Hello,

We sell home exercise aids under our own brand and have them made under contract. We would like you to design a soft pneumatic rehabilitation glove for the right hand, for people whose hand is weak after a stroke. Air should curl the fingers and thumb and then open them straight again. We expect to sell 20,000 a year, in the middle of the market. We exchange faulty gloves and don't repair them.

Our control unit already exists, with its pump, valves and electronics. It gives +0.6 to -0.5 bar at about 8 l/min through one 6 x 4 mm hose. The pump alone can reach 0.9 bar, and nothing may burst or come apart at that. Taking the hose off must let the hand go free.

From straight, a training stroke is 45 degrees at the knuckles and 60 degrees at the other finger joints, and 20 and 45 degrees at the thumb. Each joint needs 0.11 N m at 45 degrees and should move at 45 degrees a second. Each digit should hold 0.1 kg unaided. The hand must close on our 80 mm spiked training ball. Plan for half an hour of use a day for a year.

It is for an adult hand with a wrist about 180 mm round. A carer must be able to put it on a hand that stays curled. Please keep all that is worn, with its air lines, under 220 g. At rest nothing should stand more than 30 mm above the cloth of the fingers, or it will knock on the table.

Nothing hard may press on the hand's skin, and the fingertips should still feel what they grip. The glove will meet sweat and be wiped clean. Materials and ways of making it are up to you.

Regards

---

**What the air has to do at each joint**

Four fingers with three joints and a thumb with two make fourteen joints, and every one needs torque both ways. An actuator on the back of a digit works on a lever, its height above the wearer's own joint. If it lengthens while the digit keeps its length, the digit curls. A 60 degree stroke on a 22 mm lever needs 22 x 1.05 = 23 mm of lengthening.

The load case that sets the torque is 0.1 kg on a straight middle finger. From the knuckle to the pad is about 102 mm, so 0.98 N x 0.102 m = 0.10 N m. The asked 0.11 N m just covers it, before the finger's own weight is added.

**Bellows, one over each joint**

A flat cloth bladder would curl the finger, but suction only flattens it. Opening would then need elastic, and elastic strong enough to open a stiff hand takes the same torque from closing. A round bellows pushes and pulls.

One long bellows along a finger saves fittings. On the middle finger it would be about 93 mm long when straight and 157 mm after 165 degrees of total curl. The longest separate bellows reaches about 42 mm. Buckling load falls with length squared, so the long one would bow off the finger at about a fourteenth of the load. I put one bellows over each joint and tie the chain to the cloth between them.

The chain's axis is 12.5 mm above the cloth and 22 mm above the joint. The 18 mm crests clear the cloth by 3.5 mm. Lowering the axis 3 mm would use up nearly all of that gap and cost 14% of the lever. The fingers' chains are 23 mm apart where they are closest, at the inlets, which leaves about 5 mm between crests.

The effective area is about 160 mm2. At 0.6 bar that is 9.6 N, and on 22 mm it gives 0.21 N m before the folds take their share. I estimate that 0.11 N m is left at 45 degrees and 0.07 N m at 60.

**Folds that shut for an open hand**

The bellows are silicone of 80 Shore A with 0.5 mm flanks. Blown polyethylene is cheaper, but I estimate surface strains of up to about 41% in the valleys on this stroke, and polyethylene would yield.

A shut fold is 1.6 mm long: two flanks and a 0.6 mm valley. The index knuckle's gap shrinks to about 14.3 mm when the finger is straight, 0.1 mm less than its nine shut folds need. At a fingertip 17.8 mm is left. Twelve folds would meet at 19.2 mm and stop the joint 4 degrees short, so there are eleven, which shut to 17.6 mm. The little finger's tip has eight for the same reason, and the thumb's has nine. The thumb's is 31 mm long, since at 30 mm its gap would shrink to 14.3 mm, just under nine shut folds. There are five sizes. Those at the knuckles and middle joints have deep folds for stroke, and the fingertips have shallower ones for a stiffer column. Each is moulded on the arc of the resting hand, so neither direction strains it far.

Suction tries to flatten a stretched bellows. Inside, every root but the first therefore runs in to a solid edge with a 9.4 mm bore, which acts as a hoop.

The parts are compression-moulded on a ribbed core split lengthwise. Half of the 16 mm core measures 41 mm round and a neck's bore 27.6 mm, so the neck stretches 49% to let it out.

**Seals without clamps or glue**

Each neck passes through a 10.4 mm hole in a bracket and buttons in behind it with an 11.7 mm bead. Inside sits a plastic fitting with a 9.2 mm seat. It leaves 0.6 mm for a 0.8 mm wall, a squeeze of 25%. That makes the seal and also locks the bead against the 8 N pull of suction.

The fittings are moulded in PP: a hollow spacer where two bellows meet, a plug at the tip and a nipple at the inlet. The plug's 9.5 mm barb lies beyond the ring. At 0.9 bar air pushes it with 6.4 N, and to leave it would have to squeeze the neck's wall by 44%.

**Carrying the push into soft cloth**

The brackets are stamped from 1.5 mm aluminium 5052-H32, tumbled so that no burr cuts the silicone, and anodised against sweat. At 0.9 bar an ear takes 14.4 N, 11.25 mm above the middle of the base. The narrowest base section, beside the slot, is 5.4 mm wide: 162 N mm / 2.0 mm3 = 80 MPa, against a yield of about 190. Steel would add some 2.5 g to each of fourteen two-eared brackets, 35 g in all, and use up the mass margin.

Each bracket is heat-staked to an ABS plate, which is sewn through 14 holes to the outside of the cloth. Rivets through the cloth would be quicker, but they put a hard head against the finger. A cemented ABS cover hides the stitches and carries no load.

**A glove that opens under the hand**

The backs are 2 mm knit-faced neoprene. One blank covers the knuckles and all four fingers, so no seam crosses a finger where the chain pulls. Another covers the thumb and is sewn to the body at the thumb's root. Fingertip pads are 1.5 mm, for feel. The body and cuff are 1.5 mm with a loop face that takes hooks anywhere. All these panels are die-cut flat.

A closed glove would have to be pulled over a curled hand. Here an opening runs the 58 mm of the cuff and on through 40 mm of palm. A palm flap, a palm strap and a cuff flap that carries the wrist strap lap it. All are sewn on the little finger's side only, and three hook patches close them.

**Five lines from one hose**

A 6.4 mm silicone tube leaves each inlet through a rubber collar, held on its nipple by a wire clip. Near the wrist it meets a 6 x 4 mm polyurethane lead under a shrink sleeve, whose colour names the digit. The thumb's tube has to turn on its way to the wrist. With its union level with the index finger's it would bend to a radius of about 12 mm, and it kinks near 10. Its union therefore sits further back, over the wrist strap, where the bend is about 22 mm and the line stands about 15 mm above the cuff. The leads end in an ABS junction with bought push-in cartridges and one supply port. Freeing the supply hose vents every line that isn't kinked. There are no electrics on the glove.

A full stroke of all joints sweeps about 44 cm3, or 71 cm3 of free air at 0.6 bar. At 45 degrees a second it lasts 1.3 s, in which 8 l/min brings 178 cm3. The rest has to fill the dead volume.

**Assembly and exchange**

Plates are sewn on, brackets staked and covers cemented while the digits are still open underneath. Pockets, palm, flaps and straps follow, and then the collar and clip at each inlet. Then each bellows is buttoned in, its fitting is pushed through from the fingertip's side, and the far neck is buttoned in. The tip plug, tubes, leads and junction come last, followed by a pressure and suction test. The junction is welded and can't be opened; a faulty glove is exchanged whole.

**Check against the brief**

- Torque, 0.11 N m at 45 degrees: by estimate; to be tested.
- Stroke: air alone should curl a joint to about 85 degrees; to be tested.
- Opening straight: missed by about 0.2 degrees at the first two joints of the index and little fingers; their bellows must be 20.7 mm long, not 20.5. At the last joints of the long fingers, the little finger and the thumb, gaps of 17.8, 13.3 and 15.3 mm take folds that shut to 17.6, 12.8 and 14.4 mm, if the joint lies 22 mm under the axis. One 1 mm deeper would stop a long finger about 1.5 degrees short, so the spread between hands must be worked out. These folds stretch about a tenth further than they would with one more, and their hoops are slimmer and stand wider apart, so torque, fatigue and going oval under suction must be tested on these.
- Speed: to be tested, since the pump's flow falls with pressure.
- 0.1 kg a digit: 0.10 against 0.11 N m, with no allowance for the finger's own weight; the sum must be redone with it and with the torque left on a straight finger, then tested.
- 80 mm ball: met; no joint needs more than about 45 degrees.
- 0.9 bar: the brackets hold, at 80 against 190 MPa. The force that would pull out the plug has to be worked out; the plug, stakes, bellows, necks, stitches, hose joints and the junction's weld are to be tested.
- Venting at the hose: met for the fingers, whose lines have no valve; open for the thumb until it has been tested with its lead pulled aside (see below).
- A year's use: about 130,000 strokes at 5 s each; fatigue to be tested by cycling.
- Wrist: met. The cuff is 180 mm round inside and 176 at its taped edge, and its opening can gape there by the difference, just beyond the flap.
- Putting on a curled hand: to be tested with carers.
- Mass: estimated at 170 g. The pieces may come to about 194 g, still under 220.
- Height at rest: met, against 30 mm. Crests stand 22 to 24 mm above the cloth, and the ears of the thumb's clip about 25.
- Skin: on the hand all hard pieces lie outside 1.5 to 2 mm of cloth, into which the plates sink 0.7 mm; whether their edges press through under torque is to be tested. The junction hangs free and can touch the forearm; the buyer must say if it may.
- Feel at the fingertips: to be tested through 1.5 mm of cloth.
- Sweat and wiping: the materials suit it; to be tested.
- Cost: not costed; whether it suits the middle of the market at 20,000 a year must be worked out.

Some weak spots stay open. Against a held finger a bellows arches up by 7 to about 14 mm until its folds meet, which can pass 30 mm in use; the buyer has to be asked about that. A joint held past about 85 degrees may make its bellows go oval under full suction, so the hoops' stiffness there needs a sum. One more I can't accept untested: a pull on the thumb's lead can tighten its tube's 22 mm bend, and a kink would keep the thumb curled with the hose off. The glove can't be released until venting has been tested with that lead pulled aside; if the tube kinks, its union must be tied to the cuff.

design.py (build123d, millimetres) builds the pieces and their assembly, and ends with product, the parts list, where each made piece names the folder of its shop programs. Its other words: bodies: what moves as one, the first standing still; joins: how the copies of a body hold; joints: a tree, each at 0 in the pose drawn; springs: their two ends; cables: drawn only; order: each copy with the way it comes from, and how far; show: about six seconds of the product at work; stands: false if it is held, hung or bolted down; mounted: what a wall, door or bench holds; slings: cloth or cord fast to two bodies; yearly: how many are made in a year; spec: the ratings, loads, sizes and flows of such a product; drives: what moves each axis; tools: tool points with their payload. Part 1 of 2:

FILE: design.py
"""Soft pneumatic rehabilitation glove, right hand, closed on its training ball.

Five chains of silicone bellows lie over the digits and are anchored to the cloth between the joints. Air lengthens
the bellows, the digit under them keeps its length, and so it curls; suction pulls it straight again.
A digit's frames have X toward its tip and Z away from the nail. The arm's frame stands in the wrist seam, with X
toward the fingers, Y toward the thumb and Z through the back of the hand.
"""
import functools
import math
from collections import namedtuple
from itertools import accumulate, pairwise

from build123d import *


# ---- Bellows: silicone of 80 Shore A (about 9 MPa), compression-moulded on a ribbed core
CREST_D, CORE_D = 18, 16  # over the crests, and inside them
ROOT_BORE = 9.4  # inside the roots' solid edges, the hoops that keep a stretched bellows round under suction
FOLD_WALL, FOLD_R = 0.5, 0.3  # a flank, and the radius in each valley, where the fold flexes most: a shut fold is 1.6 long
NECK_D, NECK_BORE, NECK_SHOULDER = 10.4, 8.8, 0.7  # a neck leaves half of the core by stretching 49%
# The ribbed sleeve in a bracket is the far neck of one bellows and the near neck of the next; a neck's length counts from behind the ear
NEAR_NECK, FAR_NECK, TIP_NECK = 5.5, 10.4, 3
RIB_D, RIB_W, RIB_PITCH, BEAD_D, BEAD_L = 11.3, 1.6, 3.4, 11.7, 2  # the first rib is a bead, which buttons behind the ear
# Folds, length, bend, root diameter, far neck, and the torque round the ball. The knuckles' deep folds give a long stroke, the tips' shallow ones a stiff column
# Each is moulded on the arc of the resting hand, so that neither opening nor closing strains it far
Bellows = namedtuple("Bellows", "folds length bend root neck peak")
SHORT = Bellows(9, 20.5, 16, 11.2, FAR_NECK, 0.2)
LONG = Bellows(10, 27, 21, 11.3, FAR_NECK, 0.18)
TIP = Bellows(11, 35.5, 45, 12.5, TIP_NECK, 0.14)
THUMB_TIP = Bellows(9, 31, 40, 12.3, TIP_NECK, 0.16)
LITTLE = Bellows(8, 21, 20, 11.5, TIP_NECK, 0.2)  # the little finger's tip

# ---- Brackets and anchors
EAR_H = 12  # the chain's axis over a bracket's underside
STRIP, BEND_R = 1.5, 1.5  # aluminium, which keeps the chains light
BRACKET_L, LEG_H, SHOULDER_H = 19, 3.8, 1
# Width and waist: the end brackets take a knock on their rings
MIDDLE_LEG, END_LEG = (8, 6), (11, 8)
RING_D, RING_HOLE = 14, NECK_D
COLLAR_RING_D, COLLAR_HOLE = 17, 13.5
BLOCK_L, BLOCK_W, BLOCK_H, BLOCK_R, BLOCK_WALL, BLOCK_PLAY = 15, 17, 3.2, 1, 1, 0.4
STUD_L, STUD_W, STUD_PLAY, STUD_LAP, STUD_HEAD_H = 6.8, 2.4, 0.2, 0.7, 0.6
BACKING_H, BACKING_EDGE, BACKING_SUNK = 1.2, 0.5, 0.7  # its stitches draw the plate so far into the foam
NEEDLE_D, NEEDLE_X, NEEDLE_Y, GROOVE_W, GROOVE_DEPTH = 1.2, (2.4, 5.4), (0, 3.2, 6.4), 1.6, 0.3
CHAIN_H = EAR_H + BACKING_H - BACKING_SUNK  # the chain's axis over the cloth
EAR_X = BRACKET_L / 2 - STRIP  # an ear's inner face

# ---- Fittings in the chain
# Each has a seat inside the neck, which squeezes its wall by 25% against the ear's ring: that is the seal, and it locks the bead behind the ear
SEAT_D, SEAT_NOSE_D, SEAT_LEAD, SEAT_DRAFT, AIRWAY_D = 9.2, 8.4, 1.2, 0.2, 7.4
SPACER_HEAD_D, SPACER_HEAD_L = 9.8, 1  # it stops on the near neck's shoulder and carries the gate, whose stub must not pass a ring
PLUG_BARB_D, PLUG_L, PLUG_HEAD_D, PLUG_BOSS_D, PLUG_BOSS_H = 9.5, 6, 11, 5, 0.5  # its barb snaps in beyond the ring
NIPPLE_HEAD_D, NIPPLE_HEAD_L = 10, 0.8  # it lies inside the bellows, and leads a pull on the tube into the ring
NIPPLE_D, NIPPLE_BARB_D, NIPPLE_BORE, NIPPLE_L, BARB_L, SQUEEZE = 4.7, 5, 2.6, 6, 3, 0.2
SHOULDER_X, PLUG_RIM_X, CAP_L = -STRIP - NECK_SHOULDER, PLUG_L - 1.5, NEAR_NECK + 0.3  # from an ear's inner face to the neck's inner shoulder, the plug's rim and the tube's end
SPACER_RIM_X = SHOULDER_X - EAR_X - SPACER_HEAD_L / 2
COLLAR_D, COLLAR_BACK_D, COLLAR_FRONT_L, COLLAR_BACK_L, COLLAR_WAIST_D = 17, 15, 4.5, 3.5, 8.8
CLIP_WIRE, CLIP_X, CLIP_EAR, CLIP_LOOP_R, CLIP_KNEE_R, CLIP_WRAP, CLIP_PITCH = 0.7, 1, 6, 1.3, 1.4, 400, 0.9
CLIP_LOOP, CLIP_KNEE, CLIP_PRELOAD = 190, 95, 12
CLIP_LEAN = {"index": -12, "middle": 15, "ring": -5, "little": -5, "thumb": 45}  # its ears, from the thumb's side upward

# ---- Air lines
TUBE_D, TUBE_BORE, FLARE_D = 6.4, 4, 7
LEAD_D, LEAD_BORE = 6, 4  # ISO 14743 push-in tube, 6 x 4
SLEEVE_WALL, SLEEVE_BIG_L, SLEEVE_SMALL_L = 0.5, 11, 10
UNION_L, UNION_BARB_D, UNION_BORE, UNION_COLLAR_L = 8, 4.6, 2.6, 1
PORT_PITCH, PORT_D, PORT_DEPTH, JUNCTION_WALL, GALLERY_DEPTH = 13.5, 12.2, 10, 1.2, 3.5
WELD_RIDGE_H, WELD_RIDGE_W = 0.35, 0.6
CARTRIDGE_D, CARTRIDGE_RIM_D, CARTRIDGE_RIM_L, RELEASE_D, RELEASE_L = 9.6, 12, 2.5, 11.5, 2.5
JUNCTION = Pos(193.5, 62, 124.5) * Rot(0, 11, 0) * Rot(14, 0, 0)  # the thumb's port; the other five lie behind the forearm

# ---- Cloth: knit-faced neoprene
# The blue back is one blank from the back panel to all four fingertips, and the thumb's back is another, so that no seam crosses a digit
CLOTH, TAPE = 2, 0.7
PAD_CLOTH = 1.5  # thinner under the fingertips, which feel what they grip
LOOP_CLOTH = 1.5  # the black body, cuff and flaps
HINGE_DEPTH = 22  # the wearer's joint under the chain's axis
CUFF_R, CUFF_FLAT, CUFF_L, CUFF_GAP, CUFF_TAPE_W = 27, 10, 58, 1, 9
FLAP_W, FLAP_WRAP, FLAP_CORNER = 49, 70, 7
WRIST_STRAP_W, WRIST_STRAP_X, WRIST_STRAP_ENDS, STRAP_CORNER = 39, -3, (8, 2), 5
WRIST_STRAP_WRAP = 170
WRIST_PATCH_W, WRIST_PATCH_INSET, WRIST_PATCH_FROM, WRIST_PATCH_WRAP = 27, 4, 36, 36
PALM_STRAP_W = 32
PALM_STRAP_BENDS = [(29, 13, 40, -23), (24, 114, 7.5, 16), (25, 70, 9, -47), (54, 30, 16, 22)]  # flat before it, angle, radius, skew
PALM_STRAP_ROOT = 10  # the lap that is sewn inside the palm, beyond its opening
PALM_PATCH_L, PALM_PATCH_W, PALM_PATCH_H, PALM_PATCH_R = 25, 16, 1.5, 1
FLAP_PATCH_L, FLAP_PATCH_W, FLAP_PATCH_H, FLAP_PATCH_ROLL_R = 25, 16, 1, 15
FLAP_LIFT = LOOP_CLOTH + 0.2  # the palm flap's outside over the palm's
KNUCKLE_SEAM, BACK_PANEL_END, SIDE_SEAM = 40, 67, 4
BACK_RIM_Z, BACK_RIM_TILT = 15, 11
SEAM_DEPTH, SEAM_SLOPE, LITTLE_SEAM_SLOPE, MOUTH_X = 17.5, 26, 9, 1.6  # the seam round a fingertip
THUMB_SEAM_DEPTH, THUMB_SEAM_SLOPE, THUMB_JOIN, THUMB_ROOT, THUMB_WEB = 17.5, 23, -1.5, -32, -35
STRIP_RIM, LITTLE_GIRTH = 22, 0.88
PALM_TAPE_H, BOUND_SIDE = 4.5, {"index": 1, "little": -1}
FINGER_TAPE_TOP = [(33, -26.5), (27, -20), (18, -16.5), (9, -15.5), (1, -17.5), (-5, -23), (-7, -27)]
FINGER_TAPE_RIM = [(-1, -31), (3, -25.5), (10, -23.5), (21, -25)]
THREAD_D, THREAD_LIFT, STITCH, ZIGZAG = 0.45, 0.25, 1.2, 0.9
WRIST_SEAM, SIDE_SEAM_ENDS = 2.5, (KNUCKLE_SEAM, 21)
ROOT_STITCH_FROM, ROOT_STITCH_WRAP = -62, 28
TOPSTITCH, THUMB_STITCH_Z = 1.2, (-24, SIDE_SEAM)  # from a tape's edge; the seam round the thumb's root
BAR_TACK = [(24, -16.5), (34, -20)]  # where a finger's tape ends at the pocket's mouth

# The hand's sections: place along the arm, and (y, z) from the thumb's web over the back and round the palm.
HAND = [
    (12, [(26, 24), (16.5, 31), (-2, 31.5), (-18.5, 28), (-30, 16.5), (-35, 0), (-28, -18), (-3.5, -30), (23, -30), (33, -16.5), (34.5, -1.5), (31, 12)]),
    (26, [(34.5, 26.5), (22.5, 34.5), (3, 35.5), (-16, 29.5), (-32, 17.5), (-41, 0.5), (-32.5, -18), (-2.5, -30), (27, -36.5), (40, -19), (47.5, -3.5), (43, 15)]),
    (40, [(41.5, 25.5), (29, 38), (8, 39.5), (-14.5, 32), (-34.5, 18.5), (-47, 1), (-37, -18), (-1.5, -28), (29, -37.5), (47.5, -19.5), (63, -5), (55.5, 15)]),
    (53, [(45, 27.5), (32.5, 43), (10, 45.5), (-15, 37.5), (-37.5, 22.5), (-50, 5), (-39, -11.5), (-2, -18), (27.5, -24), (45.5, -12.5), (58.5, 0), (54.5, 15)]),
    (66, [(48, 31), (35.5, 48.5), (11, 52.5), (-16, 44), (-41.5, 29), (-54, 10), (-41.5, -5), (-2, -8.5), (26.5, -12), (43.5, -5.5), (53, 5.5), (52.5, 17.5)]),
]
WRIST = [(23, 20), (13.5, 25.5), (-4, 27), (-18.5, 23.5), (-28, 14.5), (-32, 0), (-25.5, -17.5), (-4, -27), (20.5, -22), (29.5, -11.5), (32, 0), (29.5, 11)]

# A digit's sections: place along a frame, width, height, rake of the palm side, shift aside, depth under the cloth's back, fullness.
FULL, FLAT = 2.7, 3.5  # an anchor's plate pulls the cloth's back flat
Row = namedtuple("Row", "x width height rake aside sunk full", defaults=(0, 0, 0, FULL))
AT_PROXIMAL, AT_MIDDLE = Row(0, 23, 29, full=FLAT), Row(0, 24, 29, full=FLAT)
# A knuckle's root spreads under the back panel and the inlet's plate, and its rim stays shallow between the fingers
# Its twist and section at the inlet, its section at the joint, and the depth, pitch and roll of its rim
Knuckle = namedtuple("Knuckle", "twist inlet joint rim pitch roll")
KNUCKLES = {"index": Knuckle(-3, Row(0, 26, 25, 0, 1, 2.2, 2.9), Row(0, 26, 28, 0, 1.5, 1.5), 27, -2, 30),
            "middle": Knuckle(16, Row(0, 22, 20, 0, 0, 2.1, 3.6), Row(0, 22.5, 26, 0, 0, 0.5), 19.5, -10, 2),
            "little": Knuckle(28, Row(0, 23, 22, 0, -1, 2, 3.2), Row(0, 23, 25, 0, -1, 2), 24, -5, -35)}

# ---- Training ball
BALL_AT, BALL_D, BALL_WALL, SPIKES, SPIKE_H, SPIKE_D, SPIKE_TIP_D = (-0.5, 6, 40), 80, 1.5, 170, 7, 5.6, 2.4
BALL_AWAY = 110

# ---- Ratings: about 160 mm2 of bellows on a lever of HINGE_DEPTH, less what the folds take to stretch and arch
# The control unit's relief valve holds the air to 0.6 bar. That leaves the rated torque at 45 degrees and 0.07 N m or more at 60;
# suction of 0.5 bar still opens a straight knuckle with 0.13 N m, and a fingertip on its shut folds with an estimated 0.04 or more. The seals are tested at the pump's own limit
# Against a held finger a bellows arches away from it by 7 to about 14 mm, until its folds meet; the peak torques allow for that
RATED_TORQUE, TEST_BAR, SPEED = 0.11, 0.9, 45
FINGER_CURL, THUMB_CURL = (45, 60, 60), (20, 45)  # a training stroke, from straight


def pose(at, yaw, pitch, roll):
    return Pos(at) * Rot(0, 0, 180 + yaw) * Rot(0, -pitch, 0) * Rot(roll, 0, 0)


ARM = pose((119.5, 20, 92), -4, -16, 0)
PALM_STRAP = ARM * Pos(18.5, 29.5, 32) * Rot(0, 0, 29) * Rot(0, -2, 0) * Rot(131, 0, 0)  # the middle of its round end
FLAP_PATCH = ARM * Pos(22, 28.5, -33) * Rot(-50, -7, 26)  # on the ball of the thumb, with Y toward the palm flap

# A digit: its inlet bracket's place and lean, its bellows, the twist before and after each, each joint's range from straight, and its girth.
# The ranges are the wearer's, which the folds follow; air alone curls a joint to about 85 degrees
Digit = namedtuple("Digit", "base lean bellows twists ranges girth", defaults=(1,))
FINGER_RANGES, UNTWISTED = {"MCP": 95, "PIP": 110, "DIP": 90}, ((0, 0),) * 3
DIGITS = {
    "index": Digit(pose((58.5, -3, 132.5), 4, 10.5, -7), -3, (SHORT, SHORT, TIP), UNTWISTED, FINGER_RANGES),
    "middle": Digit(pose((54.5, 20, 133.5), -4, 11, -3), 10, (LONG, LONG, TIP), UNTWISTED, FINGER_RANGES),
    "ring": Digit(pose((60, 43.5, 125.5), -10, 7, 0), 23, (LONG, LONG, TIP), UNTWISTED, FINGER_RANGES),
    "little": Digit(pose((70, 63.5, 112), -18, 4, 5), 32, (SHORT, SHORT, LITTLE), UNTWISTED, FINGER_RANGES, LITTLE_GIRTH),
    "thumb": Digit(pose((90, -34.5, 102.5), 47, -16.5, -58), 0, (LONG, THUMB_TIP), ((18, -18), (14, -22)), {"MCP": 55, "IP": 80}),
}

# An air line: the union's place and heading, points of the blue lead, its port, its sleeve's colour.
AirLine = namedtuple("AirLine", "union heading lead port colour")
AIR_LINES = {
    "index": AirLine((116.5, 9, 134), (10, 3.5, -1.5), [(144, 31, 129.5), (159.5, 56, 118.5)], 1, "#aeb0c0"),
    "middle": AirLine((122, 31, 130), (10, 4, -2), [(144, 44.5, 121), (159, 63, 107.5)], 2, "#26262a"),
    "ring": AirLine((119, 47, 118), (10, 3.5, -2), [(141.5, 58.5, 109), (158, 68, 95.5)], 3, "#2e8b57"),
    "little": AirLine((121, 61, 103), (10, 1.5, -2.5), [(142.5, 66.5, 94.5), (157, 72, 83)], 4, "#d8b422"),
    "thumb": AirLine((128.5, -3.5, 130), (6, 4, 4), [(149.5, 18, 140.5)], 0, "#d8483a"),  # so far back that its tube bends to about 22 mm; a pull on the lead may still kink it, so venting must be tested with the lead pulled aside
}


# ---------------------------------------------------------------- frames
def along(bellows, t):
    """The frame at the share t of a bellows' length."""
    radius = bellows.length / math.radians(bellows.bend)
    return Pos(0, 0, -radius) * Rot(0, bellows.bend * t, 0) * Pos(0, 0, radius)


HALF_BRACKET = Pos(BRACKET_L / 2, 0, 0)


def over(bellows):
    """From the middle of one bracket to the middle of the next."""
    return HALF_BRACKET * along(bellows, 1) * HALF_BRACKET


def chain(digit):
    """The frames of a digit's brackets, and of its bellows' near ends."""
    brackets, starts = [digit.base], []
    for bellows, (before, after) in zip(digit.bellows, digit.twists):
        starts.append(brackets[-1] * HALF_BRACKET * Rot(before, 0, 0))
        brackets.append(starts[-1] * along(bellows, 1) * HALF_BRACKET * Rot(after, 0, 0))
    return [digit.base * Rot(digit.lean, 0, 0), *brackets[1:]], starts


ANCHORS = {name: chain(digit)[0] for name, digit in DIGITS.items()}
STARTS = {name: chain(digit)[1] for name, digit in DIGITS.items()}


def point(frame, x=0, y=0, z=0):
    return (frame * Pos(x, y, z)).position


def way(frame, x=0, y=0, z=0):
    return (point(frame, x, y, z) - frame.position).normalized()


def across(frame):
    """The plane square to a frame's X, with the frame's Y and Z as its own x and y."""
    return Plane(frame * Plane.YZ.location)


def heading(at, direction):
    return Plane(at, x_dir=direction, z_dir=Vector(direction).cross(Vector(0, 0, 1).cross(Vector(direction)))).location


def port(k):
    return JUNCTION * Pos(0, 0, -k * PORT_PITCH)


def union_at(name):
    return heading(AIR_LINES[name].union, AIR_LINES[name].heading)


def curve_at(values, steps, k, t):
    """The smooth curve through values, at the share t of its span k."""
    def slope(i):
        a, b = max(i - 1, 0), min(i, len(steps) - 1)
        return ((values[a + 1] - values[a]) * (steps[b] / steps[a]) + (values[b + 1] - values[b]) * (steps[a] / steps[b])) / (steps[a] + steps[b])
    return (values[k] * ((1 + 2 * t) * (1 - t) ** 2) + values[k + 1] * (t * t * (3 - 2 * t))
            + (slope(k) * (t * (1 - t) ** 2) + slope(k + 1) * (t * t * (t - 1))) * steps[k])


def evenly(rings, count):
    """So many rings at even steps through the given ones."""
    steps = [sum((p - q).length for p, q in zip(a, b)) / len(a) for a, b in pairwise(rings)]
    ends, out = [0, *accumulate(steps)], []
    for s in (ends[-1] * i / (count - 1) for i in range(count)):
        k = min(sum(e <= s for e in ends), len(steps)) - 1
        out.append([curve_at(line, steps, k, (s - ends[k]) / steps[k]) for line in zip(*rings)])
    return out


def ring(frame, row, count=32):
    """A digit's section: a full oval that hangs from the cloth's back."""
    out = []
    for a in (2 * math.pi * k / count for k in range(count)):
        full = row.full if math.cos(a) < 0 else min(row.full, FULL)
        down, side = (math.copysign(abs(v) ** (2 / full), v) for v in (math.cos(a), math.sin(a)))
        low = (1 + down) / 2
        out.append(point(frame, row.x + row.rake * low, row.aside + row.width / 2 * side, -CHAIN_H - row.sunk - row.height * low))
    return out


def dome(frame, row, length, drop):
    """The sections that close a fingertip over length, to a point drop under the cloth's back."""
    shares = [(math.sin(math.radians(a)), math.cos(math.radians(a))) for a in (0, 25, 45, 62, 75, 82)]
    return [ring(frame, Row(row.x + length * s, row.width * c, row.height * c, row.rake * c, row.aside, drop * (1 - c), 2 + (row.full - 2) * c)) for s, c in shares]


def grown(rings, by):
    """The same surface, moved outward square to itself."""
    out = []
    for i, here in enumerate(rings):
        before, after, n = rings[max(i - 1, 0)], rings[min(i + 1, len(rings) - 1)], len(here)
        normals = [(here[(j + 1) % n] - here[j - 1]).cross(after[j] - before[j]).normalized() for j in range(n)]
        out.append([p + normal * by for p, normal in zip(here, normals)])
    for end in (0, -1):
        square = (rings[end][0] - rings[end][n // 2]).cross(rings[end][n // 4] - rings[end][-n // 4]).normalized()
        middle = sum(out[end], Vector()) / n
        out[end] = [p - square * (p - middle).dot(square) for p in out[end]]
    return out


def last(rings, by=0.0):
    """The solid inside the rings, grown by so much."""
    return Solid.make_loft([Wire([Edge.make_spline(r, periodic=True, parameters=list(range(len(r) + 1)))]) for r in (grown(rings, by) if by else rings)])


def seen_from(frame, rings):
    back = frame.inverse()
    return [[(back * Pos(p)).position for p in r] for r in rings]


@functools.cache
def hand_rings():
    rings = []
    for x, outline in [(-6, WRIST), (0, WRIST), *HAND]:
        round_it = [Vector(x, y, z) for y, z in outline[-1:] + outline + outline[:2]]
        steps = [(b - a).length for a, b in pairwise(round_it)]
        rings.append([curve_at(round_it, steps, k + 1, j / 4) for k in range(len(outline)) for j in range(4)])
    return evenly([*rings, [q + (q - p) * 0.4 for p, q in zip(*rings[-2:])]], 20)


def slim(row, finger, **changes):
    """The row at that finger's girth."""
    girth = DIGITS[finger].girth
    return row._replace(width=row.width * girth, height=row.height * girth, **changes)


@functools.cache
def knuckle_rings(finger):
    """In the frame of the proximal bracket. Its rear end goes under the back panel."""
    bellows, knuckle = DIGITS[finger].bellows[0], KNUCKLES[finger]
    base = over(bellows).inverse()
    inlet, joint = base * Rot(knuckle.twist, 0, 0), base * HALF_BRACKET * along(bellows, 0.55) * Rot(knuckle.twist / 2, 0, 0)
    return evenly([*(ring(inlet, knuckle.inlet._replace(x=x)) for x in (-26, -10, 6)), ring(joint, knuckle.joint),
                   *(ring(Location(), slim(AT_PROXIMAL, finger, x=x)) for x in (-7, 5, 20))], 22)


@functools.cache
def strip_rings(finger):
    """In the frame of the proximal bracket."""
    bellows = DIGITS[finger].bellows[1]
    return evenly([*(ring(Location(), slim(AT_PROXIMAL, finger, x=x)) for x in (-16, -4, 7)), ring(HALF_BRACKET * along(bellows, 0.5), slim(AT_MIDDLE, finger)),
                   *(ring(over(bellows), slim(AT_MIDDLE, finger, x=x)) for x in (-7, 8))], 16)


@functools.cache
def fingertip_rings():
    """In the frame of the middle bracket."""
    tip = over(TIP)
    return evenly([ring(Location(), AT_MIDDLE._replace(x=-16)), ring(Location(), AT_MIDDLE._replace(x=-6)), ring(Location(), Row(8, 24, 24.5, -5, full=FLAT)),
                   ring(HALF_BRACKET * along(TIP, 0.5), Row(0, 24, 22.5, sunk=1.5)), ring(tip, Row(-8, 23, 22, 4, full=FLAT)), *dome(tip, Row(6, 21, 16.5, 1), 16, 3)], 36)


@functools.cache
def little_tip_rings():
    """In the frame of the little finger's middle bracket."""
    tip = over(LITTLE)
    return evenly([*(ring(Location(), slim(AT_MIDDLE, "little", x=x)) for x in (-16, -6)), ring(Location(), Row(7, 21, 21.5, -2, full=FLAT)),
                   ring(HALF_BRACKET * along(LITTLE, 0.5), Row(0, 21, 19.5)), ring(tip, Row(-7, 20.5, 18, 1, full=FLAT)), *dome(tip, Row(2, 20, 16), 12, 4)], 30)


@functools.cache
def thumb_rings():
    """In the frame of the thumb's proximal bracket. Its root goes under the hand's body."""
    inlet, here, tip = (ANCHORS["thumb"][1].inverse() * frame for frame in ANCHORS["thumb"])
    return evenly([ring(inlet, Row(-22, 28, 26, 0, 4, 4, 2.1)), ring(inlet, Row(-6, 33, 29, 0, 5, 3, 2.1)), ring(inlet, Row(11, 36, 30, 0, 5, 2, 2.2)),
                   ring(here, Row(-8, 33, 29, 0, 1, 0.3, 2.5)), ring(here, Row(8, 34, 27, -3, -2, 0.3, 2.5)), ring(tip, Row(-8, 31, 23, 3, -2.5, full=FLAT)),
                   *dome(tip, Row(7, 29, 20, 2, -3.5, full=FLAT), 22, 6)], 44)


# A panel: the last that it lies on, the frame of its edges, their box, the side of the last that it lies on, its lift and thickness.
Panel = namedtuple("Panel", "rings frame low high side outside thick", defaults=(0, CLOTH))
FAR = 200
SEAM = Pos(0, 0, -SEAM_DEPTH) * Rot(0, SEAM_SLOPE, 0)
LITTLE_SEAM = Pos(0, 0, -SEAM_DEPTH) * Rot(0, LITTLE_SEAM_SLOPE, 0)
THUMB_SEAM = Pos(0, 0, -THUMB_SEAM_DEPTH) * Rot(0, THUMB_SEAM_SLOPE, 0)
PALM_FLAP = Pos(28, 18, -22) * Rot(0, 6, 0) * Rot(7, 0, 0)
UNDER_ANCHOR = Pos(0, 0, -CHAIN_H - CLOTH / 2)  # where two lengths of a back meet


def knuckle_name(finger):
    return "Inner knuckle" if finger in ("middle", "ring") else f"{finger.title()} knuckle"


def knuckle_panel(finger):
    knuckle, inlet = KNUCKLES[finger], over(DIGITS[finger].bellows[0]).inverse()
    frame = Rot(0, knuckle.pitch, 0) * Pos(0, 0, -knuckle.rim) * Rot(-knuckle.roll, 0, 0)
    root, end = (point(frame.inverse() * anchor * UNDER_ANCHOR, x).X for anchor, x in ((inlet, -BLOCK_L / 2), (Location(), 0)))
    return Panel(knuckle_rings(finger), frame, (root, -FAR, 0), (end, FAR, FAR), 1)


def strip_panel(finger):
    digit = DIGITS[finger]
    chord = UNDER_ANCHOR * Rot(0, digit.bellows[1].bend / 2, 0)
    end = point(chord.inverse() * over(digit.bellows[1]) * UNDER_ANCHOR).X
    return Panel(strip_rings(finger), chord, (0, -FAR, (CHAIN_H + CLOTH / 2 - STRIP_RIM) * digit.girth), (end, FAR, FAR), 1)


def fingertip_panels(rings, seam):
    """A fingertip's back, and the pocket under it."""
    return (Panel(rings, seam, (point(seam.inverse() * UNDER_ANCHOR).X, -FAR, 0), (FAR, FAR, FAR), 1),
            Panel(rings, seam, (MOUTH_X, -FAR, -FAR), (FAR, FAR, 0), -1, thick=PAD_CLOTH))


@functools.cache
def panels():
    """The cuff's opening runs on between Body palm and Palm side, so that with both straps undone the glove lies open under the hand."""
    hand, thumb, here = hand_rings(), thumb_rings(), Location()
    return {
        "Body back": Panel(hand, here, (0, -FAR, SIDE_SEAM), (KNUCKLE_SEAM, FAR, FAR), 1, thick=LOOP_CLOTH),
        "Body palm": Panel(hand, here, (0, CUFF_GAP / 2, -FAR), (KNUCKLE_SEAM, FAR, SIDE_SEAM), -1, thick=LOOP_CLOTH),
        "Palm side": Panel(hand, here, (0, -FAR, -FAR), (KNUCKLE_SEAM, -CUFF_GAP / 2, SIDE_SEAM), -1, thick=LOOP_CLOTH),
        "Palm flap": Panel(hand, PALM_FLAP, (-25, -FAR, -FAR), (FAR, FAR, 0), -1, FLAP_LIFT, LOOP_CLOTH),
        "Back panel": Panel(hand, Pos(0, 0, BACK_RIM_Z) * Rot(BACK_RIM_TILT, 0, 0), (KNUCKLE_SEAM, -FAR, 0), (BACK_PANEL_END, FAR, FAR), 1),
        **{knuckle_name(finger): knuckle_panel(finger) for finger in KNUCKLES},
        "Short finger strip": strip_panel("index"),
        "Long finger strip": strip_panel("middle"),
        "Little finger strip": strip_panel("little"),
        **dict(zip(("Fingertip back", "Finger pocket"), fingertip_panels(fingertip_rings(), SEAM))),
        **dict(zip(("Little fingertip back", "Little pocket"), fingertip_panels(little_tip_rings(), LITTLE_SEAM))),
        "Thumb root": Panel(thumb, THUMB_SEAM, (THUMB_ROOT, -FAR, THUMB_WEB), (THUMB_JOIN, FAR, FAR), 1),
        "Thumb back": Panel(thumb, THUMB_SEAM, (THUMB_JOIN, -FAR, 0), (FAR, FAR, FAR), 1),
        "Thumb pad": Panel(thumb, THUMB_SEAM, (THUMB_JOIN, -FAR, -FAR), (FAR, FAR, 0), -1, thick=PAD_CLOTH),
    }


def between(low, high):
    return Solid.make_box(*(Vector(high) - Vector(low)), Plane(low))


def make_panel(name):
    """One thickness of cloth as it is worn, up to its seams."""
    panel = panels()[name]
    rings = seen_from(panel.frame, panel.rings)
    with BuildPart() as cloth:
        add(last(rings, panel.outside))
        add(between(panel.low, panel.high), mode=Mode.INTERSECT)
        add(last(rings, panel.outside - panel.thick), mode=Mode.SUBTRACT)
    return cloth.part


# ---------------------------------------------------------------- bindings, cuff and straps
def make_palm_binding():
    """Elastic tape folded over the palm flap's edge."""
    flap = panels()["Palm flap"]
    rings = seen_from(flap.frame, flap.rings)
    with BuildPart() as tape:
        add(last(rings, FLAP_LIFT + TAPE))
        add(between((flap.low[0], -FAR, -PALM_TAPE_H), (FAR, FAR, TAPE)), mode=Mode.INTERSECT)
        add(last(rings, FLAP_LIFT - 0.1), mode=Mode.SUBTRACT)
    return tape.part


def at_girth(finger, line):
    """The (x, z) points of the index finger's side, for that finger."""
    girth = DIGITS[finger].girth
    return [(x * girth, (z + CHAIN_H) * girth - CHAIN_H) for x, z in line]


def make_finger_binding(finger):
    """Elastic tape round the opening beside the index or the little finger, in the frame of the proximal bracket."""
    rings, top, rim = strip_rings(finger), at_girth(finger, FINGER_TAPE_TOP), at_girth(finger, FINGER_TAPE_RIM)
    with BuildPart() as tape:
        with BuildSketch(Plane.XZ):
            with BuildLine():
                Spline(*top)
                Line(top[-1], rim[0])
                Spline(*rim, top[0])
            make_face()
        extrude(amount=20, dir=(0, BOUND_SIDE[finger], 0))
        add(last(rings, TAPE), mode=Mode.INTERSECT)
        add(last(rings, -0.1), mode=Mode.SUBTRACT)
    return tape.part


def wrapped(radius, thick, legs, x0, x1, start=-90):
    """A strip round the wrist from x0 to x1; legs are (flat, angle) in turn, from under the thumb's side upward."""
    centre, angle, parts = Vector(0, CUFF_FLAT / 2, 0), start, []
    if legs[0][0]:
        centre -= Vector(0, -math.sin(math.radians(angle)), math.cos(math.radians(angle))) * legs[0][0]
    for flat, turn in legs:
        out, ahead = (Vector(0, math.cos(a), math.sin(a)) for a in (math.radians(angle), math.radians(angle + 90)))
        cut = lambda: Face(Wire.make_polygon([centre + out * r + Vector(x, 0, 0) for x, r in ((x0, radius), (x1, radius), (x1, radius + thick), (x0, radius + thick))]))
        if flat:
            parts.append(Solid.extrude(cut(), ahead * flat))
            centre = centre + ahead * flat
        if turn:
            parts.append(Solid.revolve(cut(), turn, Axis(centre, (1, 0, 0))))
            angle += turn
    return parts


def radial_edges(part, thick, x):
    """The short edges at the strip's corners on the side x."""
    return [e for e in part.edges().filter_by(GeomType.LINE) if abs(e.length - thick) < 1e-3 and abs(e.center().X - x) < 1e-3]


CUFF_LEGS = [(CUFF_FLAT / 2 - CUFF_GAP / 2, 180), (CUFF_FLAT, 180), (CUFF_FLAT / 2 - CUFF_GAP / 2, 0)]
FLAP_LEGS = [(CUFF_FLAT, FLAP_WRAP), (2, 0)]
WRIST_STRAP_LEGS = [(WRIST_STRAP_ENDS[0], WRIST_STRAP_WRAP), (WRIST_STRAP_ENDS[1], 0)]
WRIST_PATCH_X = WRIST_STRAP_X - WRIST_STRAP_W + WRIST_PATCH_INSET


def make_cuff():
    with BuildPart() as cuff:
        add(wrapped(CUFF_R - LOOP_CLOTH, LOOP_CLOTH, CUFF_LEGS, -CUFF_L, 0))
    return cuff.part


def make_cuff_binding():
    with BuildPart() as tape:
        add(wrapped(CUFF_R - LOOP_CLOTH - TAPE, LOOP_CLOTH + 2 * TAPE, CUFF_LEGS, -CUFF_L - TAPE, CUFF_TAPE_W - CUFF_L - TAPE))
        fillet([e for e in tape.edges().group_by(Axis.X)[0] if e.length > LOOP_CLOTH + 3 * TAPE or e.geom_type != GeomType.LINE], 1.5 * TAPE)
        add(make_cuff(), mode=Mode.SUBTRACT)
    return tape.part


def make_cuff_flap():
    """The wrap's end, which laps the cuff's opening and carries the wrist strap."""
    with BuildPart() as flap:
        add(wrapped(CUFF_R, LOOP_CLOTH, FLAP_LEGS, -FLAP_W, 0))
        fillet(ShapeList(radial_edges(flap.part, LOOP_CLOTH, -FLAP_W)).sort_by(Axis.Z)[-1], FLAP_CORNER)
    return flap.part


def make_wrist_strap():
    sides = (WRIST_STRAP_X - WRIST_STRAP_W, WRIST_STRAP_X)
    with BuildPart() as strap:
        add(wrapped(CUFF_R + LOOP_CLOTH, CLOTH, WRIST_STRAP_LEGS, *sides))
        fillet([ShapeList(radial_edges(strap.part, CLOTH, x)).filter_by(lambda e: e.center().Z > 0).sort_by(Axis.Y)[0] for x in sides], STRAP_CORNER)
    return strap.part


def make_wrist_patch():
    with BuildPart() as patch:
        add(wrapped(CUFF_R, LOOP_CLOTH, [(0, WRIST_PATCH_WRAP)], WRIST_PATCH_X, WRIST_PATCH_X + WRIST_PATCH_W, WRIST_PATCH_FROM))
    return patch.part


def palm_strap_bends():
    """For each bend, the frames of its lines across the strap and their length; and the frame after the last."""
    frame, bends = Location(), []
    for flat, angle, radius, skew in PALM_STRAP_BENDS:
        first, drift = frame * Pos(flat, 0, 0) * Rot(0, 0, skew), math.radians(angle) * (radius + CLOTH / 2) * math.tan(math.radians(skew))
        lines = [first * Pos(0, 0, radius + CLOTH) * Rot(0, -angle * k / 8, 0) * Pos(0, -drift * k / 8, -radius - CLOTH) for k in range(9)]
        bends.append((lines, PALM_STRAP_W / math.cos(math.radians(skew))))
        frame = lines[-1] * Rot(0, 0, -skew)
    return bends, frame


def make_palm_strap():
    """From its round end on the back of the hand, through the thumb's web, to its root in the palm. Z points to the hand."""
    bends, end = palm_strap_bends()

    def cut(frame, width):
        return Wire.make_polygon([point(frame, 0, y * width / 2, z) for y, z in ((-1, 0), (1, 0), (1, CLOTH), (-1, CLOTH))])

    with BuildPart() as strap:
        with BuildSketch():
            Circle(PALM_STRAP_W / 2)
            split(bisect_by=Plane.YZ, keep=Keep.BOTTOM)
        extrude(amount=CLOTH)
        before = cut(Location(), PALM_STRAP_W)
        for lines, width in bends:
            add(Solid.make_loft([before, cut(lines[0], width)], ruled=True))
            add(Solid.make_loft([cut(line, width) for line in lines]))
            before = cut(lines[-1], width)
        add(Solid.make_loft([before, cut(end * Pos(PALM_STRAP_ROOT, 0, 0), PALM_STRAP_W)], ruled=True))
    return strap.part


def make_palm_patch():
    with BuildPart() as patch:
        with BuildSketch():
            RectangleRounded(PALM_PATCH_L, PALM_PATCH_W, PALM_PATCH_R)
        extrude(amount=PALM_PATCH_H)
    return patch.part


def make_flap_patch():
    """Sewn inside the palm flap's free end. Its hooks sink into the loop face of the palm, beyond the opening."""
    wrap, roll = math.degrees(FLAP_PATCH_W / FLAP_PATCH_ROLL_R), Pos(0, -FLAP_PATCH_ROLL_R, 0)
    with BuildPart() as patch:
        with BuildSketch(Plane(roll * Rot(-wrap / 2, 0, 0) * roll.inverse())):
            Rectangle(FLAP_PATCH_L, FLAP_PATCH_H)
        revolve(axis=Axis(roll.position, (1, 0, 0)), revolution_arc=wrap)
    return patch.part


# ---------------------------------------------------------------- stitching
def crossings(line, axis, level):
    """Where a line of points passes a level of one coordinate."""
    heights = [tuple(p)[axis] - level for p in line]
    return [a + (b - a) * (u / (u - v)) for (a, b), (u, v) in zip(pairwise(line), pairwise(heights)) if u * v < 0]


def seam_sides(rings, level):
    """A last's two sides at the height level, each from its root to its tip."""
    hits = [sorted(found, key=lambda p: p.Y) for r in rings if (found := crossings(r + r[:1], 2, level))]
    return [h[0] for h in hits], [h[-1] for h in hits]


def round_tip(rings, level, start):
    near, far = ([*crossings(side, 0, start)[-1:], *(p for p in side if p.X > start)] for side in seam_sides(rings, level))
    return near + far[::-1]


def spaced(line, count):
    ends, out = [0, *accumulate((b - a).length for a, b in pairwise(line))], []
    for s in (ends[-1] * i / count for i in range(count + 1)):
        k = min(sum(e <= s for e in ends), len(line) - 1) - 1
        out.append(line[k] + (line[k + 1] - line[k]) * ((s - ends[k]) / (ends[k + 1] - ends[k])))
    return out


def zigzag(frame, lines):
    """The needle's holes, in turn on two lines."""
    count = round(sum((b - a).length for a, b in pairwise(lines[0])) / STITCH)
    return [point(frame, *pair[k % 2]) for k, pair in enumerate(zip(*(spaced(line, count) for line in lines)))]


def tip_seam(name):
    pad = panels()[pad_name(name)]
    rings = seen_from(pad.frame, grown(pad.rings, THREAD_LIFT))
    return zigzag(ANCHORS[name][-2] * pad.frame, [round_tip(rings, level, pad.low[0]) for level in (-ZIGZAG, ZIGZAG)])


def round_hand(x):
    """A line round the hand at x, from one edge of the palm's opening to the other."""
    line = [crossings(line, 0, x)[0] for line in zip(*grown(hand_rings(), THREAD_LIFT))]
    start = next(k for k, p in enumerate(line) if p.Z < 0 and p.Y > CUFF_GAP)
    return line[start:] + [p for p in line[:start] if p.Z > 0 or p.Y < -CUFF_GAP]


def body_seams():
    rings = grown(hand_rings(), THREAD_LIFT)
    sides = zip(*(seam_sides(rings, SIDE_SEAM + level) for level in (-ZIGZAG, ZIGZAG)))
    return [zigzag(ARM, [round_hand(WRIST_SEAM + level) for level in (-ZIGZAG, ZIGZAG)]),
            *(zigzag(ARM, [[p for p in line if WRIST_SEAM < p.X < end] for line in side]) for side, end in zip(sides, SIDE_SEAM_ENDS))]


def knuckle_seams():
    """Where the blue cloth meets the body: round the thumb's root, and across the back of the hand."""
    thumb = [[p for p in round_hand(KNUCKLE_SEAM - level) if p.Y > 0 and THUMB_STITCH_Z[0] < p.Z < THUMB_STITCH_Z[1]] for level in (0, 2 * ZIGZAG)]
    back = [[p for p in round_hand(KNUCKLE_SEAM + level) if (panels()["Back panel"].frame.inverse() * Pos(p)).position.Z > 0] for level in (-ZIGZAG, ZIGZAG)]
    return [zigzag(ARM, thumb), zigzag(ARM, back)]


def on_finger_side(finger, line, lift):
    """Where a line of (x, z) points lies on a finger's bound side, in the frame of the proximal bracket."""
    rings = grown(strip_rings(finger), lift)
    return [crossings(seam_sides(rings, z)[BOUND_SIDE[finger] > 0], 0, x)[0] for x, z in at_girth(finger, line)]


def finger_topstitch(finger):
    line = on_finger_side(finger, [(x, z - TOPSTITCH) for x, z in FINGER_TAPE_TOP[1:-2]], TAPE + THREAD_LIFT)
    return [point(ANCHORS[finger][1], *p) for p in spaced([Edge.make_spline(line) @ (k / 20) for k in range(21)], 12)]


def bar_tack(finger):
    return zigzag(ANCHORS[finger][1], [on_finger_side(finger, [(x, z + level) for x, z in BAR_TACK], THREAD_LIFT) for level in (-ZIGZAG / 2, ZIGZAG / 2)])


def tape_topstitches():
    """Along the tapes of the cuff and of the palm flap."""
    x, radius = CUFF_TAPE_W - CUFF_L - TAPE - TOPSTITCH, CUFF_R + TAPE + THREAD_LIFT
    cuff = [point(ARM * Pos(x, side * CUFF_FLAT / 2, 0) * Rot(angle - side * 90, 0, 0), 0, radius) for side in (1, -1) for angle in range(0, 181, 10)]
    flap = panels()["Palm flap"]
    rings = seen_from(flap.frame, grown(flap.rings, FLAP_LIFT + TAPE + THREAD_LIFT))
    return [cuff, [point(ARM * flap.frame, *p) for p in round_tip(rings, TOPSTITCH - PALM_TAPE_H, flap.low[0])]]


def box_stitch(place, u0, u1, v0, v1):
    """Round a rectangle; place gives the point on the cloth for two coordinates."""
    corners = [Vector(u0, v0), Vector(u1, v0), Vector(u1, v1), Vector(u0, v1), Vector(u0, v0)]
    return [place(p.X, p.Y) for a, b in pairwise(corners) for p in spaced([a, b], 10)[:-1]] + [place(u0, v0)]


def strap_stitches():
    def on_wrist(x, angle):
        return point(ARM * Pos(x, CUFF_FLAT / 2, 0) * Rot(angle, 0, 0), 0, CUFF_R + LOOP_CLOTH + CLOTH + THREAD_LIFT)

    def on_palm_strap(x, y):
        return point(PALM_STRAP, x, y, -THREAD_LIFT)

    return [*(box_stitch(on_wrist, WRIST_PATCH_X, WRIST_PATCH_X + WRIST_PATCH_W, start, start + wrap) for start, wrap in ((WRIST_PATCH_FROM, WRIST_PATCH_WRAP), (ROOT_STITCH_FROM, ROOT_STITCH_WRAP))),
            box_stitch(on_palm_strap, 0, PALM_PATCH_L, -PALM_PATCH_W / 2, PALM_PATCH_W / 2)]


def flap_stitch():
    """Round the hook patch, on the palm flap's outside."""
    rings = seen_from(ARM.inverse() * FLAP_PATCH, grown(hand_rings(), FLAP_LIFT + THREAD_LIFT))
    x, z = FLAP_PATCH_L / 2 - TOPSTITCH, FLAP_PATCH_W / 2 - TOPSTITCH
    return box_stitch(lambda u, v: point(FLAP_PATCH, *crossings(seam_sides(rings, v)[1], 0, u)[0]), -x, x, -z, z)


# ---------------------------------------------------------------- bellows
def neck_outline(length, inside):
    """A neck from its end on the axis to the shoulder that bears on the ear, as (x, diameter) points; the ear's outer face is at x = 0."""
    end, catch = -STRIP - length, -STRIP - 0.1
    if inside:
        return [(end, 0), (end, NECK_BORE), (NECK_SHOULDER, NECK_BORE)]
    places = [catch - BEAD_L / 2 - k * RIB_PITCH for k in range(int(length / RIB_PITCH), 0, -1)]
    ribs = [(x + RIB_W * share, d) for x in places if x - RIB_W / 2 > end for share, d in ((-1 / 2, NECK_D), (-1 / 6, RIB_D), (1 / 6, RIB_D), (1 / 2, NECK_D))]
    bead = [(catch - BEAD_L, NECK_D), (catch - BEAD_L / 2, BEAD_D), (catch, BEAD_D), (catch, NECK_D)]
    return [(end, 0), (end, NECK_D), *ribs, *bead, (0, NECK_D)]


def far_end(bellows):
    """The far neck's frame, which looks back into the bellows."""
    return along(bellows, 1) * Rot(0, 180, 0)

def bellows_hull(bellows, inside=False):
    """The bellows' outside, or the air in it: two necks, and crests and roots that flanks of one wall join. Outside, a crest runs out to a solid edge.
    Inside, so does each root but the first, which shuts over the head of the nipple or spacer."""
    step, root_y, crest_y = (bellows.length / 2 + FOLD_R) / bellows.folds, bellows.root / 2 + FOLD_R, CORE_D / 2 - FOLD_R
    flank = math.atan2(crest_y - root_y, step) + math.asin((2 * FOLD_R + FOLD_WALL) / math.hypot(crest_y - root_y, step))

    def rounding(y, r):
        return Edge.make_three_point_arc(*((abs(r) * math.sin(a), y + r * math.cos(a)) for a in (-flank, 0, flank)))

    def pointed(arc, diameter):
        a, b = arc @ 0, arc @ 1
        rise = diameter / 2 - b.Y
        apex = math.copysign(b.X * math.tan(flank), rise)
        return Edge.make_bezier(a, (0, b.Y + apex), b, weights=[1, rise / (apex - rise), 1])

    def rim(frame, x, y):
        return frame * Edge.make_circle(y, Plane.YZ.offset(x))

    crest = rounding(crest_y, FOLD_R) if inside else pointed(rounding(crest_y, FOLD_R + FOLD_WALL), CREST_D)
    root = rounding(root_y, -FOLD_R - FOLD_WALL * inside)
    hoop = pointed(root, ROOT_BORE) if inside else root
    shoulder = NECK_SHOULDER * inside
    necks = [(frame, Edge.make_line(*line)) for frame, length in ((Location(), NEAR_NECK), (far_end(bellows), bellows.neck))
             for line in pairwise([*((x, d / 2) for x, d in neck_outline(length, inside)), (shoulder, root_y)])]
    folds = [(along(bellows, (k * step - FOLD_R) / bellows.length), crest if k % 2 else root if k == 2 else hoop) for k in range(1, 2 * bellows.folds)]
    rims = [rim(Location(), shoulder, root_y), *(rim(frame, p.X, p.Y) for frame, arc in folds for p in (arc @ 0, arc @ 1)), rim(along(bellows, 1), -shoulder, root_y)]
    flanks = [Face.make_surface_from_curves(a, b) for a, b in zip(rims[::2], rims[1::2])]
    return Solid(Shell([*(frame * Face.revolve(edge, 360, Axis.X) for frame, edge in necks + folds), *flanks]))


def make_bellows(bellows):
    with BuildPart() as part:
        add(bellows_hull(bellows))
        add(bellows_hull(bellows, inside=True), mode=Mode.SUBTRACT)
    return part.part


# ---------------------------------------------------------------- brackets and anchors
def ear(ring_d, hole, width, waist):
    """An ear's outline about the chain's axis, down to where its bend begins."""
    side = [(width / 2, STRIP + BEND_R - EAR_H), (width / 2, LEG_H - EAR_H), (waist / 2, LEG_H + SHOULDER_H - EAR_H), (waist / 2, 0)]
    with BuildSketch() as outline:
        Circle(ring_d / 2)
        Polygon(*side, *((-x, y) for x, y in reversed(side)), align=None)
        fillet([v for v in outline.vertices() if abs(math.hypot(v.X, v.Y) - ring_d / 2) < 1e-3 and v.Y < -1], 0.8)
        Circle(hole / 2, mode=Mode.SUBTRACT)
    return outline.sketch


Ear = namedtuple("Ear", "ring_d hole width waist")
MIDDLE_EAR = Ear(RING_D, RING_HOLE, *MIDDLE_LEG)
BRACKET_EARS = {"Bracket": {-1: MIDDLE_EAR, 1: MIDDLE_EAR},
                "Inlet bracket": {-1: Ear(COLLAR_RING_D, COLLAR_HOLE, END_LEG[0], END_LEG[0]), 1: Ear(RING_D, RING_HOLE, *END_LEG)},
                "Tip bracket": {-1: Ear(RING_D, RING_HOLE, *END_LEG)}}
BASE_X = EAR_X - BEND_R  # where the base's bends begin


def make_bracket(name):
    """A bent strip whose ears hold the bellows' necks over the cloth."""
    ears = BRACKET_EARS[name]
    width = ears[-1].width
    with BuildPart() as bracket:
        with BuildSketch(Plane.XY.offset(-EAR_H)):
            Rectangle(2 * BASE_X, width)
            SlotOverall(STUD_L + STUD_PLAY, STUD_W + STUD_PLAY, mode=Mode.SUBTRACT)
        extrude(amount=STRIP)
        for side, sizes in ears.items():
            with BuildSketch(Plane.YZ.offset(side * BASE_X)) as root:
                with Locations((0, STRIP / 2 - EAR_H)):
                    Rectangle(width, STRIP)
            revolve(root.sketch, Axis((side * BASE_X, 0, STRIP + BEND_R - EAR_H), (0, -side, 0)), 90)
            extrude(Plane.YZ.offset(side * EAR_X) * ear(*sizes), STRIP, dir=(side, 0, 0))
    return bracket.part


def block_room():
    """The room under the block's roof, open at both ends for the bracket's bends."""
    with BuildPart() as room:
        with BuildSketch():
            Rectangle(BLOCK_L - 2 * BLOCK_WALL, BLOCK_W - 2 * BLOCK_WALL)
            Rectangle(BRACKET_L, END_LEG[0] + BLOCK_PLAY)
        extrude(amount=BLOCK_H - BLOCK_WALL)
    return room.part


def make_anchor_block():
    """Covers the bracket's base, the staked head and the stitches; it is cemented to the backing plate's rim and carries no load."""
    with BuildPart() as block:
        with BuildSketch():
            RectangleRounded(BLOCK_L, BLOCK_W, BLOCK_R)
        extrude(amount=BLOCK_H, taper=1)
        chamfer(block.edges().group_by(Axis.Z)[-1], 0.3)
        add(block_room(), mode=Mode.SUBTRACT)
    return block.part


NEEDLE_HOLES = sorted({(i * x, j * y) for x in NEEDLE_X for y in NEEDLE_Y for i in (-1, 1) for j in (-1, 1) if x == NEEDLE_X[-1] or y == NEEDLE_Y[-1]})


def make_backing_plate(staked=True):
    """Sewn onto the outside of the cloth, which pads the skin against it; the thread lies in a groove. Its stud is heat-staked over the bracket's base."""
    with BuildPart() as plate:
        with BuildSketch():
            RectangleRounded(BLOCK_L, BLOCK_W, BLOCK_R)
        extrude(amount=-BACKING_H, taper=1)
        fillet(plate.edges().group_by(Axis.Z)[0], BACKING_EDGE)
        with BuildSketch():
            RectangleRounded(2 * NEEDLE_X[-1] + GROOVE_W, 2 * NEEDLE_Y[-1] + GROOVE_W, GROOVE_W / 2)
            RectangleRounded(2 * NEEDLE_X[-1] - GROOVE_W, 2 * NEEDLE_Y[-1] - GROOVE_W, GROOVE_DEPTH, mode=Mode.SUBTRACT)
        extrude(amount=-GROOVE_DEPTH, mode=Mode.SUBTRACT)
        with Locations(*NEEDLE_HOLES):
            Hole(NEEDLE_D / 2)
        with BuildSketch(mode=Mode.PRIVATE) as stud:
            SlotOverall(STUD_L, STUD_W)
        with BuildSketch(Plane.XY.offset(STRIP), mode=Mode.PRIVATE) as head:
            SlotOverall(STUD_L + 2 * STUD_LAP, STUD_W + 2 * STUD_LAP)
        if staked:
            extrude(stud.sketch, STRIP)
            extrude(head.sketch, STUD_HEAD_H)
        else:
            extrude(stud.sketch, STRIP + STUD_HEAD_H * head.sketch.area / stud.sketch.area + 0.05)
            chamfer(plate.edges().group_by(Axis.Z)[-1], 0.3)
    return plate.part


# ---------------------------------------------------------------- turned outlines: fittings
def turned(*outline):
    """A piece round the X axis, from (x, diameter) points."""
    with BuildPart() as part:
        with BuildSketch():
            with BuildLine():
                Polyline(*((x, d / 2) for x, d in outline), close=True)
            make_face()
        revolve(axis=Axis.X)
    return part.part


def both_ways(half):
    return [(-x, d) for x, d in reversed(half)] + half


def make_spacer():
    """Hidden in the two necks that meet in a bracket. It reaches through both rings, and carries the air from one bellows to the next.
    X points to the wrist. It is pushed in from the fingertip's side, until its head meets the neck's shoulder; its fuller middle keeps it from backing out."""
    catch, seat_end = SHOULDER_X - EAR_X, BRACKET_L / 2 + NECK_SHOULDER / 2
    head = [(catch - SPACER_HEAD_L, AIRWAY_D), (catch - SPACER_HEAD_L, SPACER_HEAD_D - 0.1), (SPACER_RIM_X, SPACER_HEAD_D), (catch, SPACER_HEAD_D - 0.1)]
    seat = [(catch, SEAT_D + 0.3), (catch + 0.15, SEAT_D), (0, SEAT_D + SEAT_DRAFT), (seat_end, SEAT_D), (seat_end + SEAT_LEAD, SEAT_NOSE_D)]
    return turned(*head, *seat, (seat_end + SEAT_LEAD, AIRWAY_D - 2 * SEAT_DRAFT))


def make_tip_plug():
    """The ear's inner face is at x = 0. The barb lies beyond the ring and the head on the neck's end, so that neither air nor a knock moves it."""
    catch, floor = SHOULDER_X, PLUG_RIM_X
    nose = catch - 0.3 - SEAT_LEAD
    stem = [(nose, AIRWAY_D), (nose, SEAT_NOSE_D), (catch - 0.3, PLUG_BARB_D), (catch, PLUG_BARB_D), (catch + 0.2, SEAT_D), (0.5, SEAT_D), (TIP_NECK - 1, SEAT_D + SEAT_DRAFT / 2), (TIP_NECK, PLUG_BARB_D + 0.1)]
    head = [(TIP_NECK, NECK_D - 0.4), (floor - 1, NECK_D - 0.2), (floor - 0.5, PLUG_HEAD_D - 0.05), (floor, PLUG_HEAD_D), (PLUG_L - 0.6, PLUG_HEAD_D - 0.1), (PLUG_L, PLUG_HEAD_D - 1.4),
            (PLUG_L, PLUG_BOSS_D), (PLUG_L + PLUG_BOSS_H, PLUG_BOSS_D - 1), (PLUG_L + PLUG_BOSS_H, 0)]
    return turned(*stem, *head, (floor, 0), (floor, AIRWAY_D - 0.2))


def make_inlet_nipple():
    """The front ear's inner face is at x = 0, and X points to the tube. It is pushed in from the bellows' side, until its head meets the neck's shoulder."""
    catch, end, floor = SHOULDER_X, CAP_L + NIPPLE_L, CAP_L - 1.2
    head = [(catch - NIPPLE_HEAD_L, AIRWAY_D), (catch - NIPPLE_HEAD_L, NIPPLE_HEAD_D - 0.1), (catch, NIPPLE_HEAD_D)]
    seat = [(catch, SEAT_D + 0.5), (catch + 0.25, SEAT_D), (0.5, SEAT_D), (CAP_L - SEAT_LEAD, SEAT_D - SEAT_DRAFT / 2), (CAP_L, SEAT_NOSE_D)]
    barb = [(CAP_L, NIPPLE_BARB_D + 0.1), (CAP_L + 1, NIPPLE_D), (end - BARB_L, NIPPLE_D), (end - BARB_L + 0.1, NIPPLE_BARB_D), (end, TUBE_BORE - 0.1), (end, NIPPLE_BORE - 0.2)]
    return turned(*head, *seat, *barb, (floor, NIPPLE_BORE), (floor, AIRWAY_D - 1.2), (floor - 0.5, AIRWAY_D - 0.2))


def make_inlet_collar():
    """A grommet in the inlet bracket's rear ear, whose inner face is at x = 0. Its small head is pushed through from that side while its bore is still empty."""
    back = -STRIP - COLLAR_BACK_L
    with BuildPart() as collar:
        with BuildSketch():
            with BuildLine():
                ThreePointArc((COLLAR_FRONT_L, COLLAR_WAIST_D / 2), (COLLAR_FRONT_L * 0.7, COLLAR_D / 2 - 1.5), (0.8, COLLAR_D / 2))
                Polyline((0.8, COLLAR_D / 2), (0, COLLAR_D / 2), (0, COLLAR_HOLE / 2), (-STRIP, COLLAR_HOLE / 2), (-STRIP, COLLAR_BACK_D / 2), (-STRIP - 0.8, COLLAR_BACK_D / 2))
                ThreePointArc((-STRIP - 0.8, COLLAR_BACK_D / 2), (back + 0.8, COLLAR_BACK_D / 2 - 1.5), (back, TUBE_D / 2 + 1.2))
                Polyline((back, TUBE_D / 2 + 1.2), (back, TUBE_D / 2 + 0.3), (-STRIP, (TUBE_D - SQUEEZE) / 2), (COLLAR_FRONT_L, FLARE_D / 2), (COLLAR_FRONT_L, COLLAR_WAIST_D / 2))
            make_face()
        revolve(axis=Axis.X)
    return collar.part


def make_union():
    end = UNION_COLLAR_L / 2 + UNION_L
    half = [(UNION_COLLAR_L / 2, LEAD_D), (UNION_COLLAR_L / 2, LEAD_BORE + SQUEEZE), (end - BARB_L - 0.2, LEAD_BORE + SQUEEZE), (end - BARB_L, UNION_BARB_D), (end, LEAD_BORE + 0.1)]
    return turned(*both_ways(half), (end, UNION_BORE), (0, UNION_BORE - 0.2), (-end, UNION_BORE))


def make_sleeve():
    """Heat-shrink over the union, from the black tube down to the blue lead; its colour names the digit."""
    inside = [(-SLEEVE_BIG_L, TUBE_D), (0, TUBE_D), (1.5, LEAD_D), (SLEEVE_SMALL_L, LEAD_D)]
    return turned(*inside, *((x, d + 2 * SLEEVE_WALL) for x, d in reversed(inside)))


# The clip's wire: feed, turn about the wire, bend, radius, pitch.
CLIP_R = (FLARE_D + CLIP_WIRE) / 2 - 0.15
CLIP_TAIL = CLIP_EAR - 1.5
CLIP_BENDS = [(CLIP_TAIL, 0, CLIP_LOOP, CLIP_LOOP_R, 0), (CLIP_EAR, 90, CLIP_KNEE, CLIP_KNEE_R, 0), (0, 180, CLIP_WRAP, CLIP_R, CLIP_PITCH),
              (0, 180, CLIP_KNEE, CLIP_KNEE_R, 0), (CLIP_EAR, 90, CLIP_LOOP, CLIP_LOOP_R, 0), (CLIP_TAIL, 0, 0, 0, 0)]


def clip_wire():
    """The frames along each straight and bend of the clip's wire, seen from its coil."""
    frame, runs = Location(), []
    for feed, turn, angle, radius, pitch in CLIP_BENDS:
        if feed:
            runs.append([frame, frame * Pos(feed, 0, 0)])
        frame, count = frame * Pos(feed, 0, 0) * Rot(turn, 0, 0), 12 if pitch else 2
        if pitch:
            coil = frame * Pos(0, radius, pitch * angle / 720) * Rot(0, 0, angle / 2)
        if angle:
            runs.append([frame * Pos(0, radius, pitch * angle * k / count / 360) * Rot(0, 0, angle * k / count) * Pos(0, -radius, 0) for k in range(count + 1)])
            frame = runs[-1][-1]
    return [[coil.inverse() * frame for frame in run] for run in runs]


def make_clip():
    """A spring hose clip: pinching its looped ears opens it. Z is the tube's axis, and the ears point to +Y."""
    runs = clip_wire()
    with BuildPart() as clip:
        with BuildLine():
            for run in runs:
                points = [frame.position for frame in run]
                if len(points) == 2:
                    Line(*points)
                for k in range(0, len(points) - 2, 2):
                    ThreePointArc(*points[k:k + 3])
        with BuildSketch(across(runs[0][0])):
            Circle(CLIP_WIRE / 2)
        sweep()
    return clip.part


# ---------------------------------------------------------------- air lines and junction
def hose(start, end, lead_in, lead_out, outside, bore, through=()):
    """A hose from the frame start to the frame end, along their X, with straight ends."""
    a, b = point(start, lead_in), point(end, -lead_out)
    with BuildPart() as part:
        with BuildLine():
            Line(start.position, a)
            Spline(a, *through, b, tangents=(way(start, 1), way(end, 1)))
            Line(b, end.position)
        with BuildSketch(across(start)):
            Circle(outside / 2)
            Circle(bore / 2, mode=Mode.SUBTRACT)
        sweep()
    return part.part


def make_tube(name):
    """In its inlet bracket's frame. Its end is stretched over the nipple."""
    here, mouth = ANCHORS[name][0].inverse(), EAR_X - CAP_L
    with BuildPart() as tube:
        add(turned((mouth, FLARE_D), (mouth - NIPPLE_L, FLARE_D), (-EAR_X - STRIP, TUBE_D), (-EAR_X - STRIP, TUBE_BORE), (mouth - NIPPLE_L, TUBE_BORE), (mouth - BARB_L, NIPPLE_D - SQUEEZE), (mouth, NIPPLE_D - SQUEEZE)))
        add(hose(Pos(-EAR_X - STRIP, 0, 0) * Rot(0, 0, 180), here * union_at(name) * Pos(-UNION_COLLAR_L / 2, 0, 0), COLLAR_BACK_L, SLEEVE_BIG_L, TUBE_D, TUBE_BORE))
    return tube.part


LEAD_IN_PORT = PORT_DEPTH - 1


def make_lead(name):
    """In its union's frame."""
    line, here = AIR_LINES[name], union_at(name).inverse()
    through = [(here * Pos(p)).position for p in line.lead]
    return hose(Pos(UNION_COLLAR_L / 2, 0, 0), here * port(line.port) * Pos(LEAD_IN_PORT, 0, 0), SLEEVE_SMALL_L, LEAD_IN_PORT + CARTRIDGE_RIM_L + RELEASE_L + 2, LEAD_D, LEAD_BORE, through)


PORTS = len(AIR_LINES)
GALLERY_X = PORT_DEPTH + JUNCTION_WALL
COVER_X = GALLERY_X + GALLERY_DEPTH
GALLERY_W, SUPPLY_Z = PORT_D + 0.6, -(PORTS - 1) / 2 * PORT_PITCH
SUPPLY_PORT = Pos(COVER_X + JUNCTION_WALL + PORT_DEPTH, 0, SUPPLY_Z) * Rot(0, 0, 180)
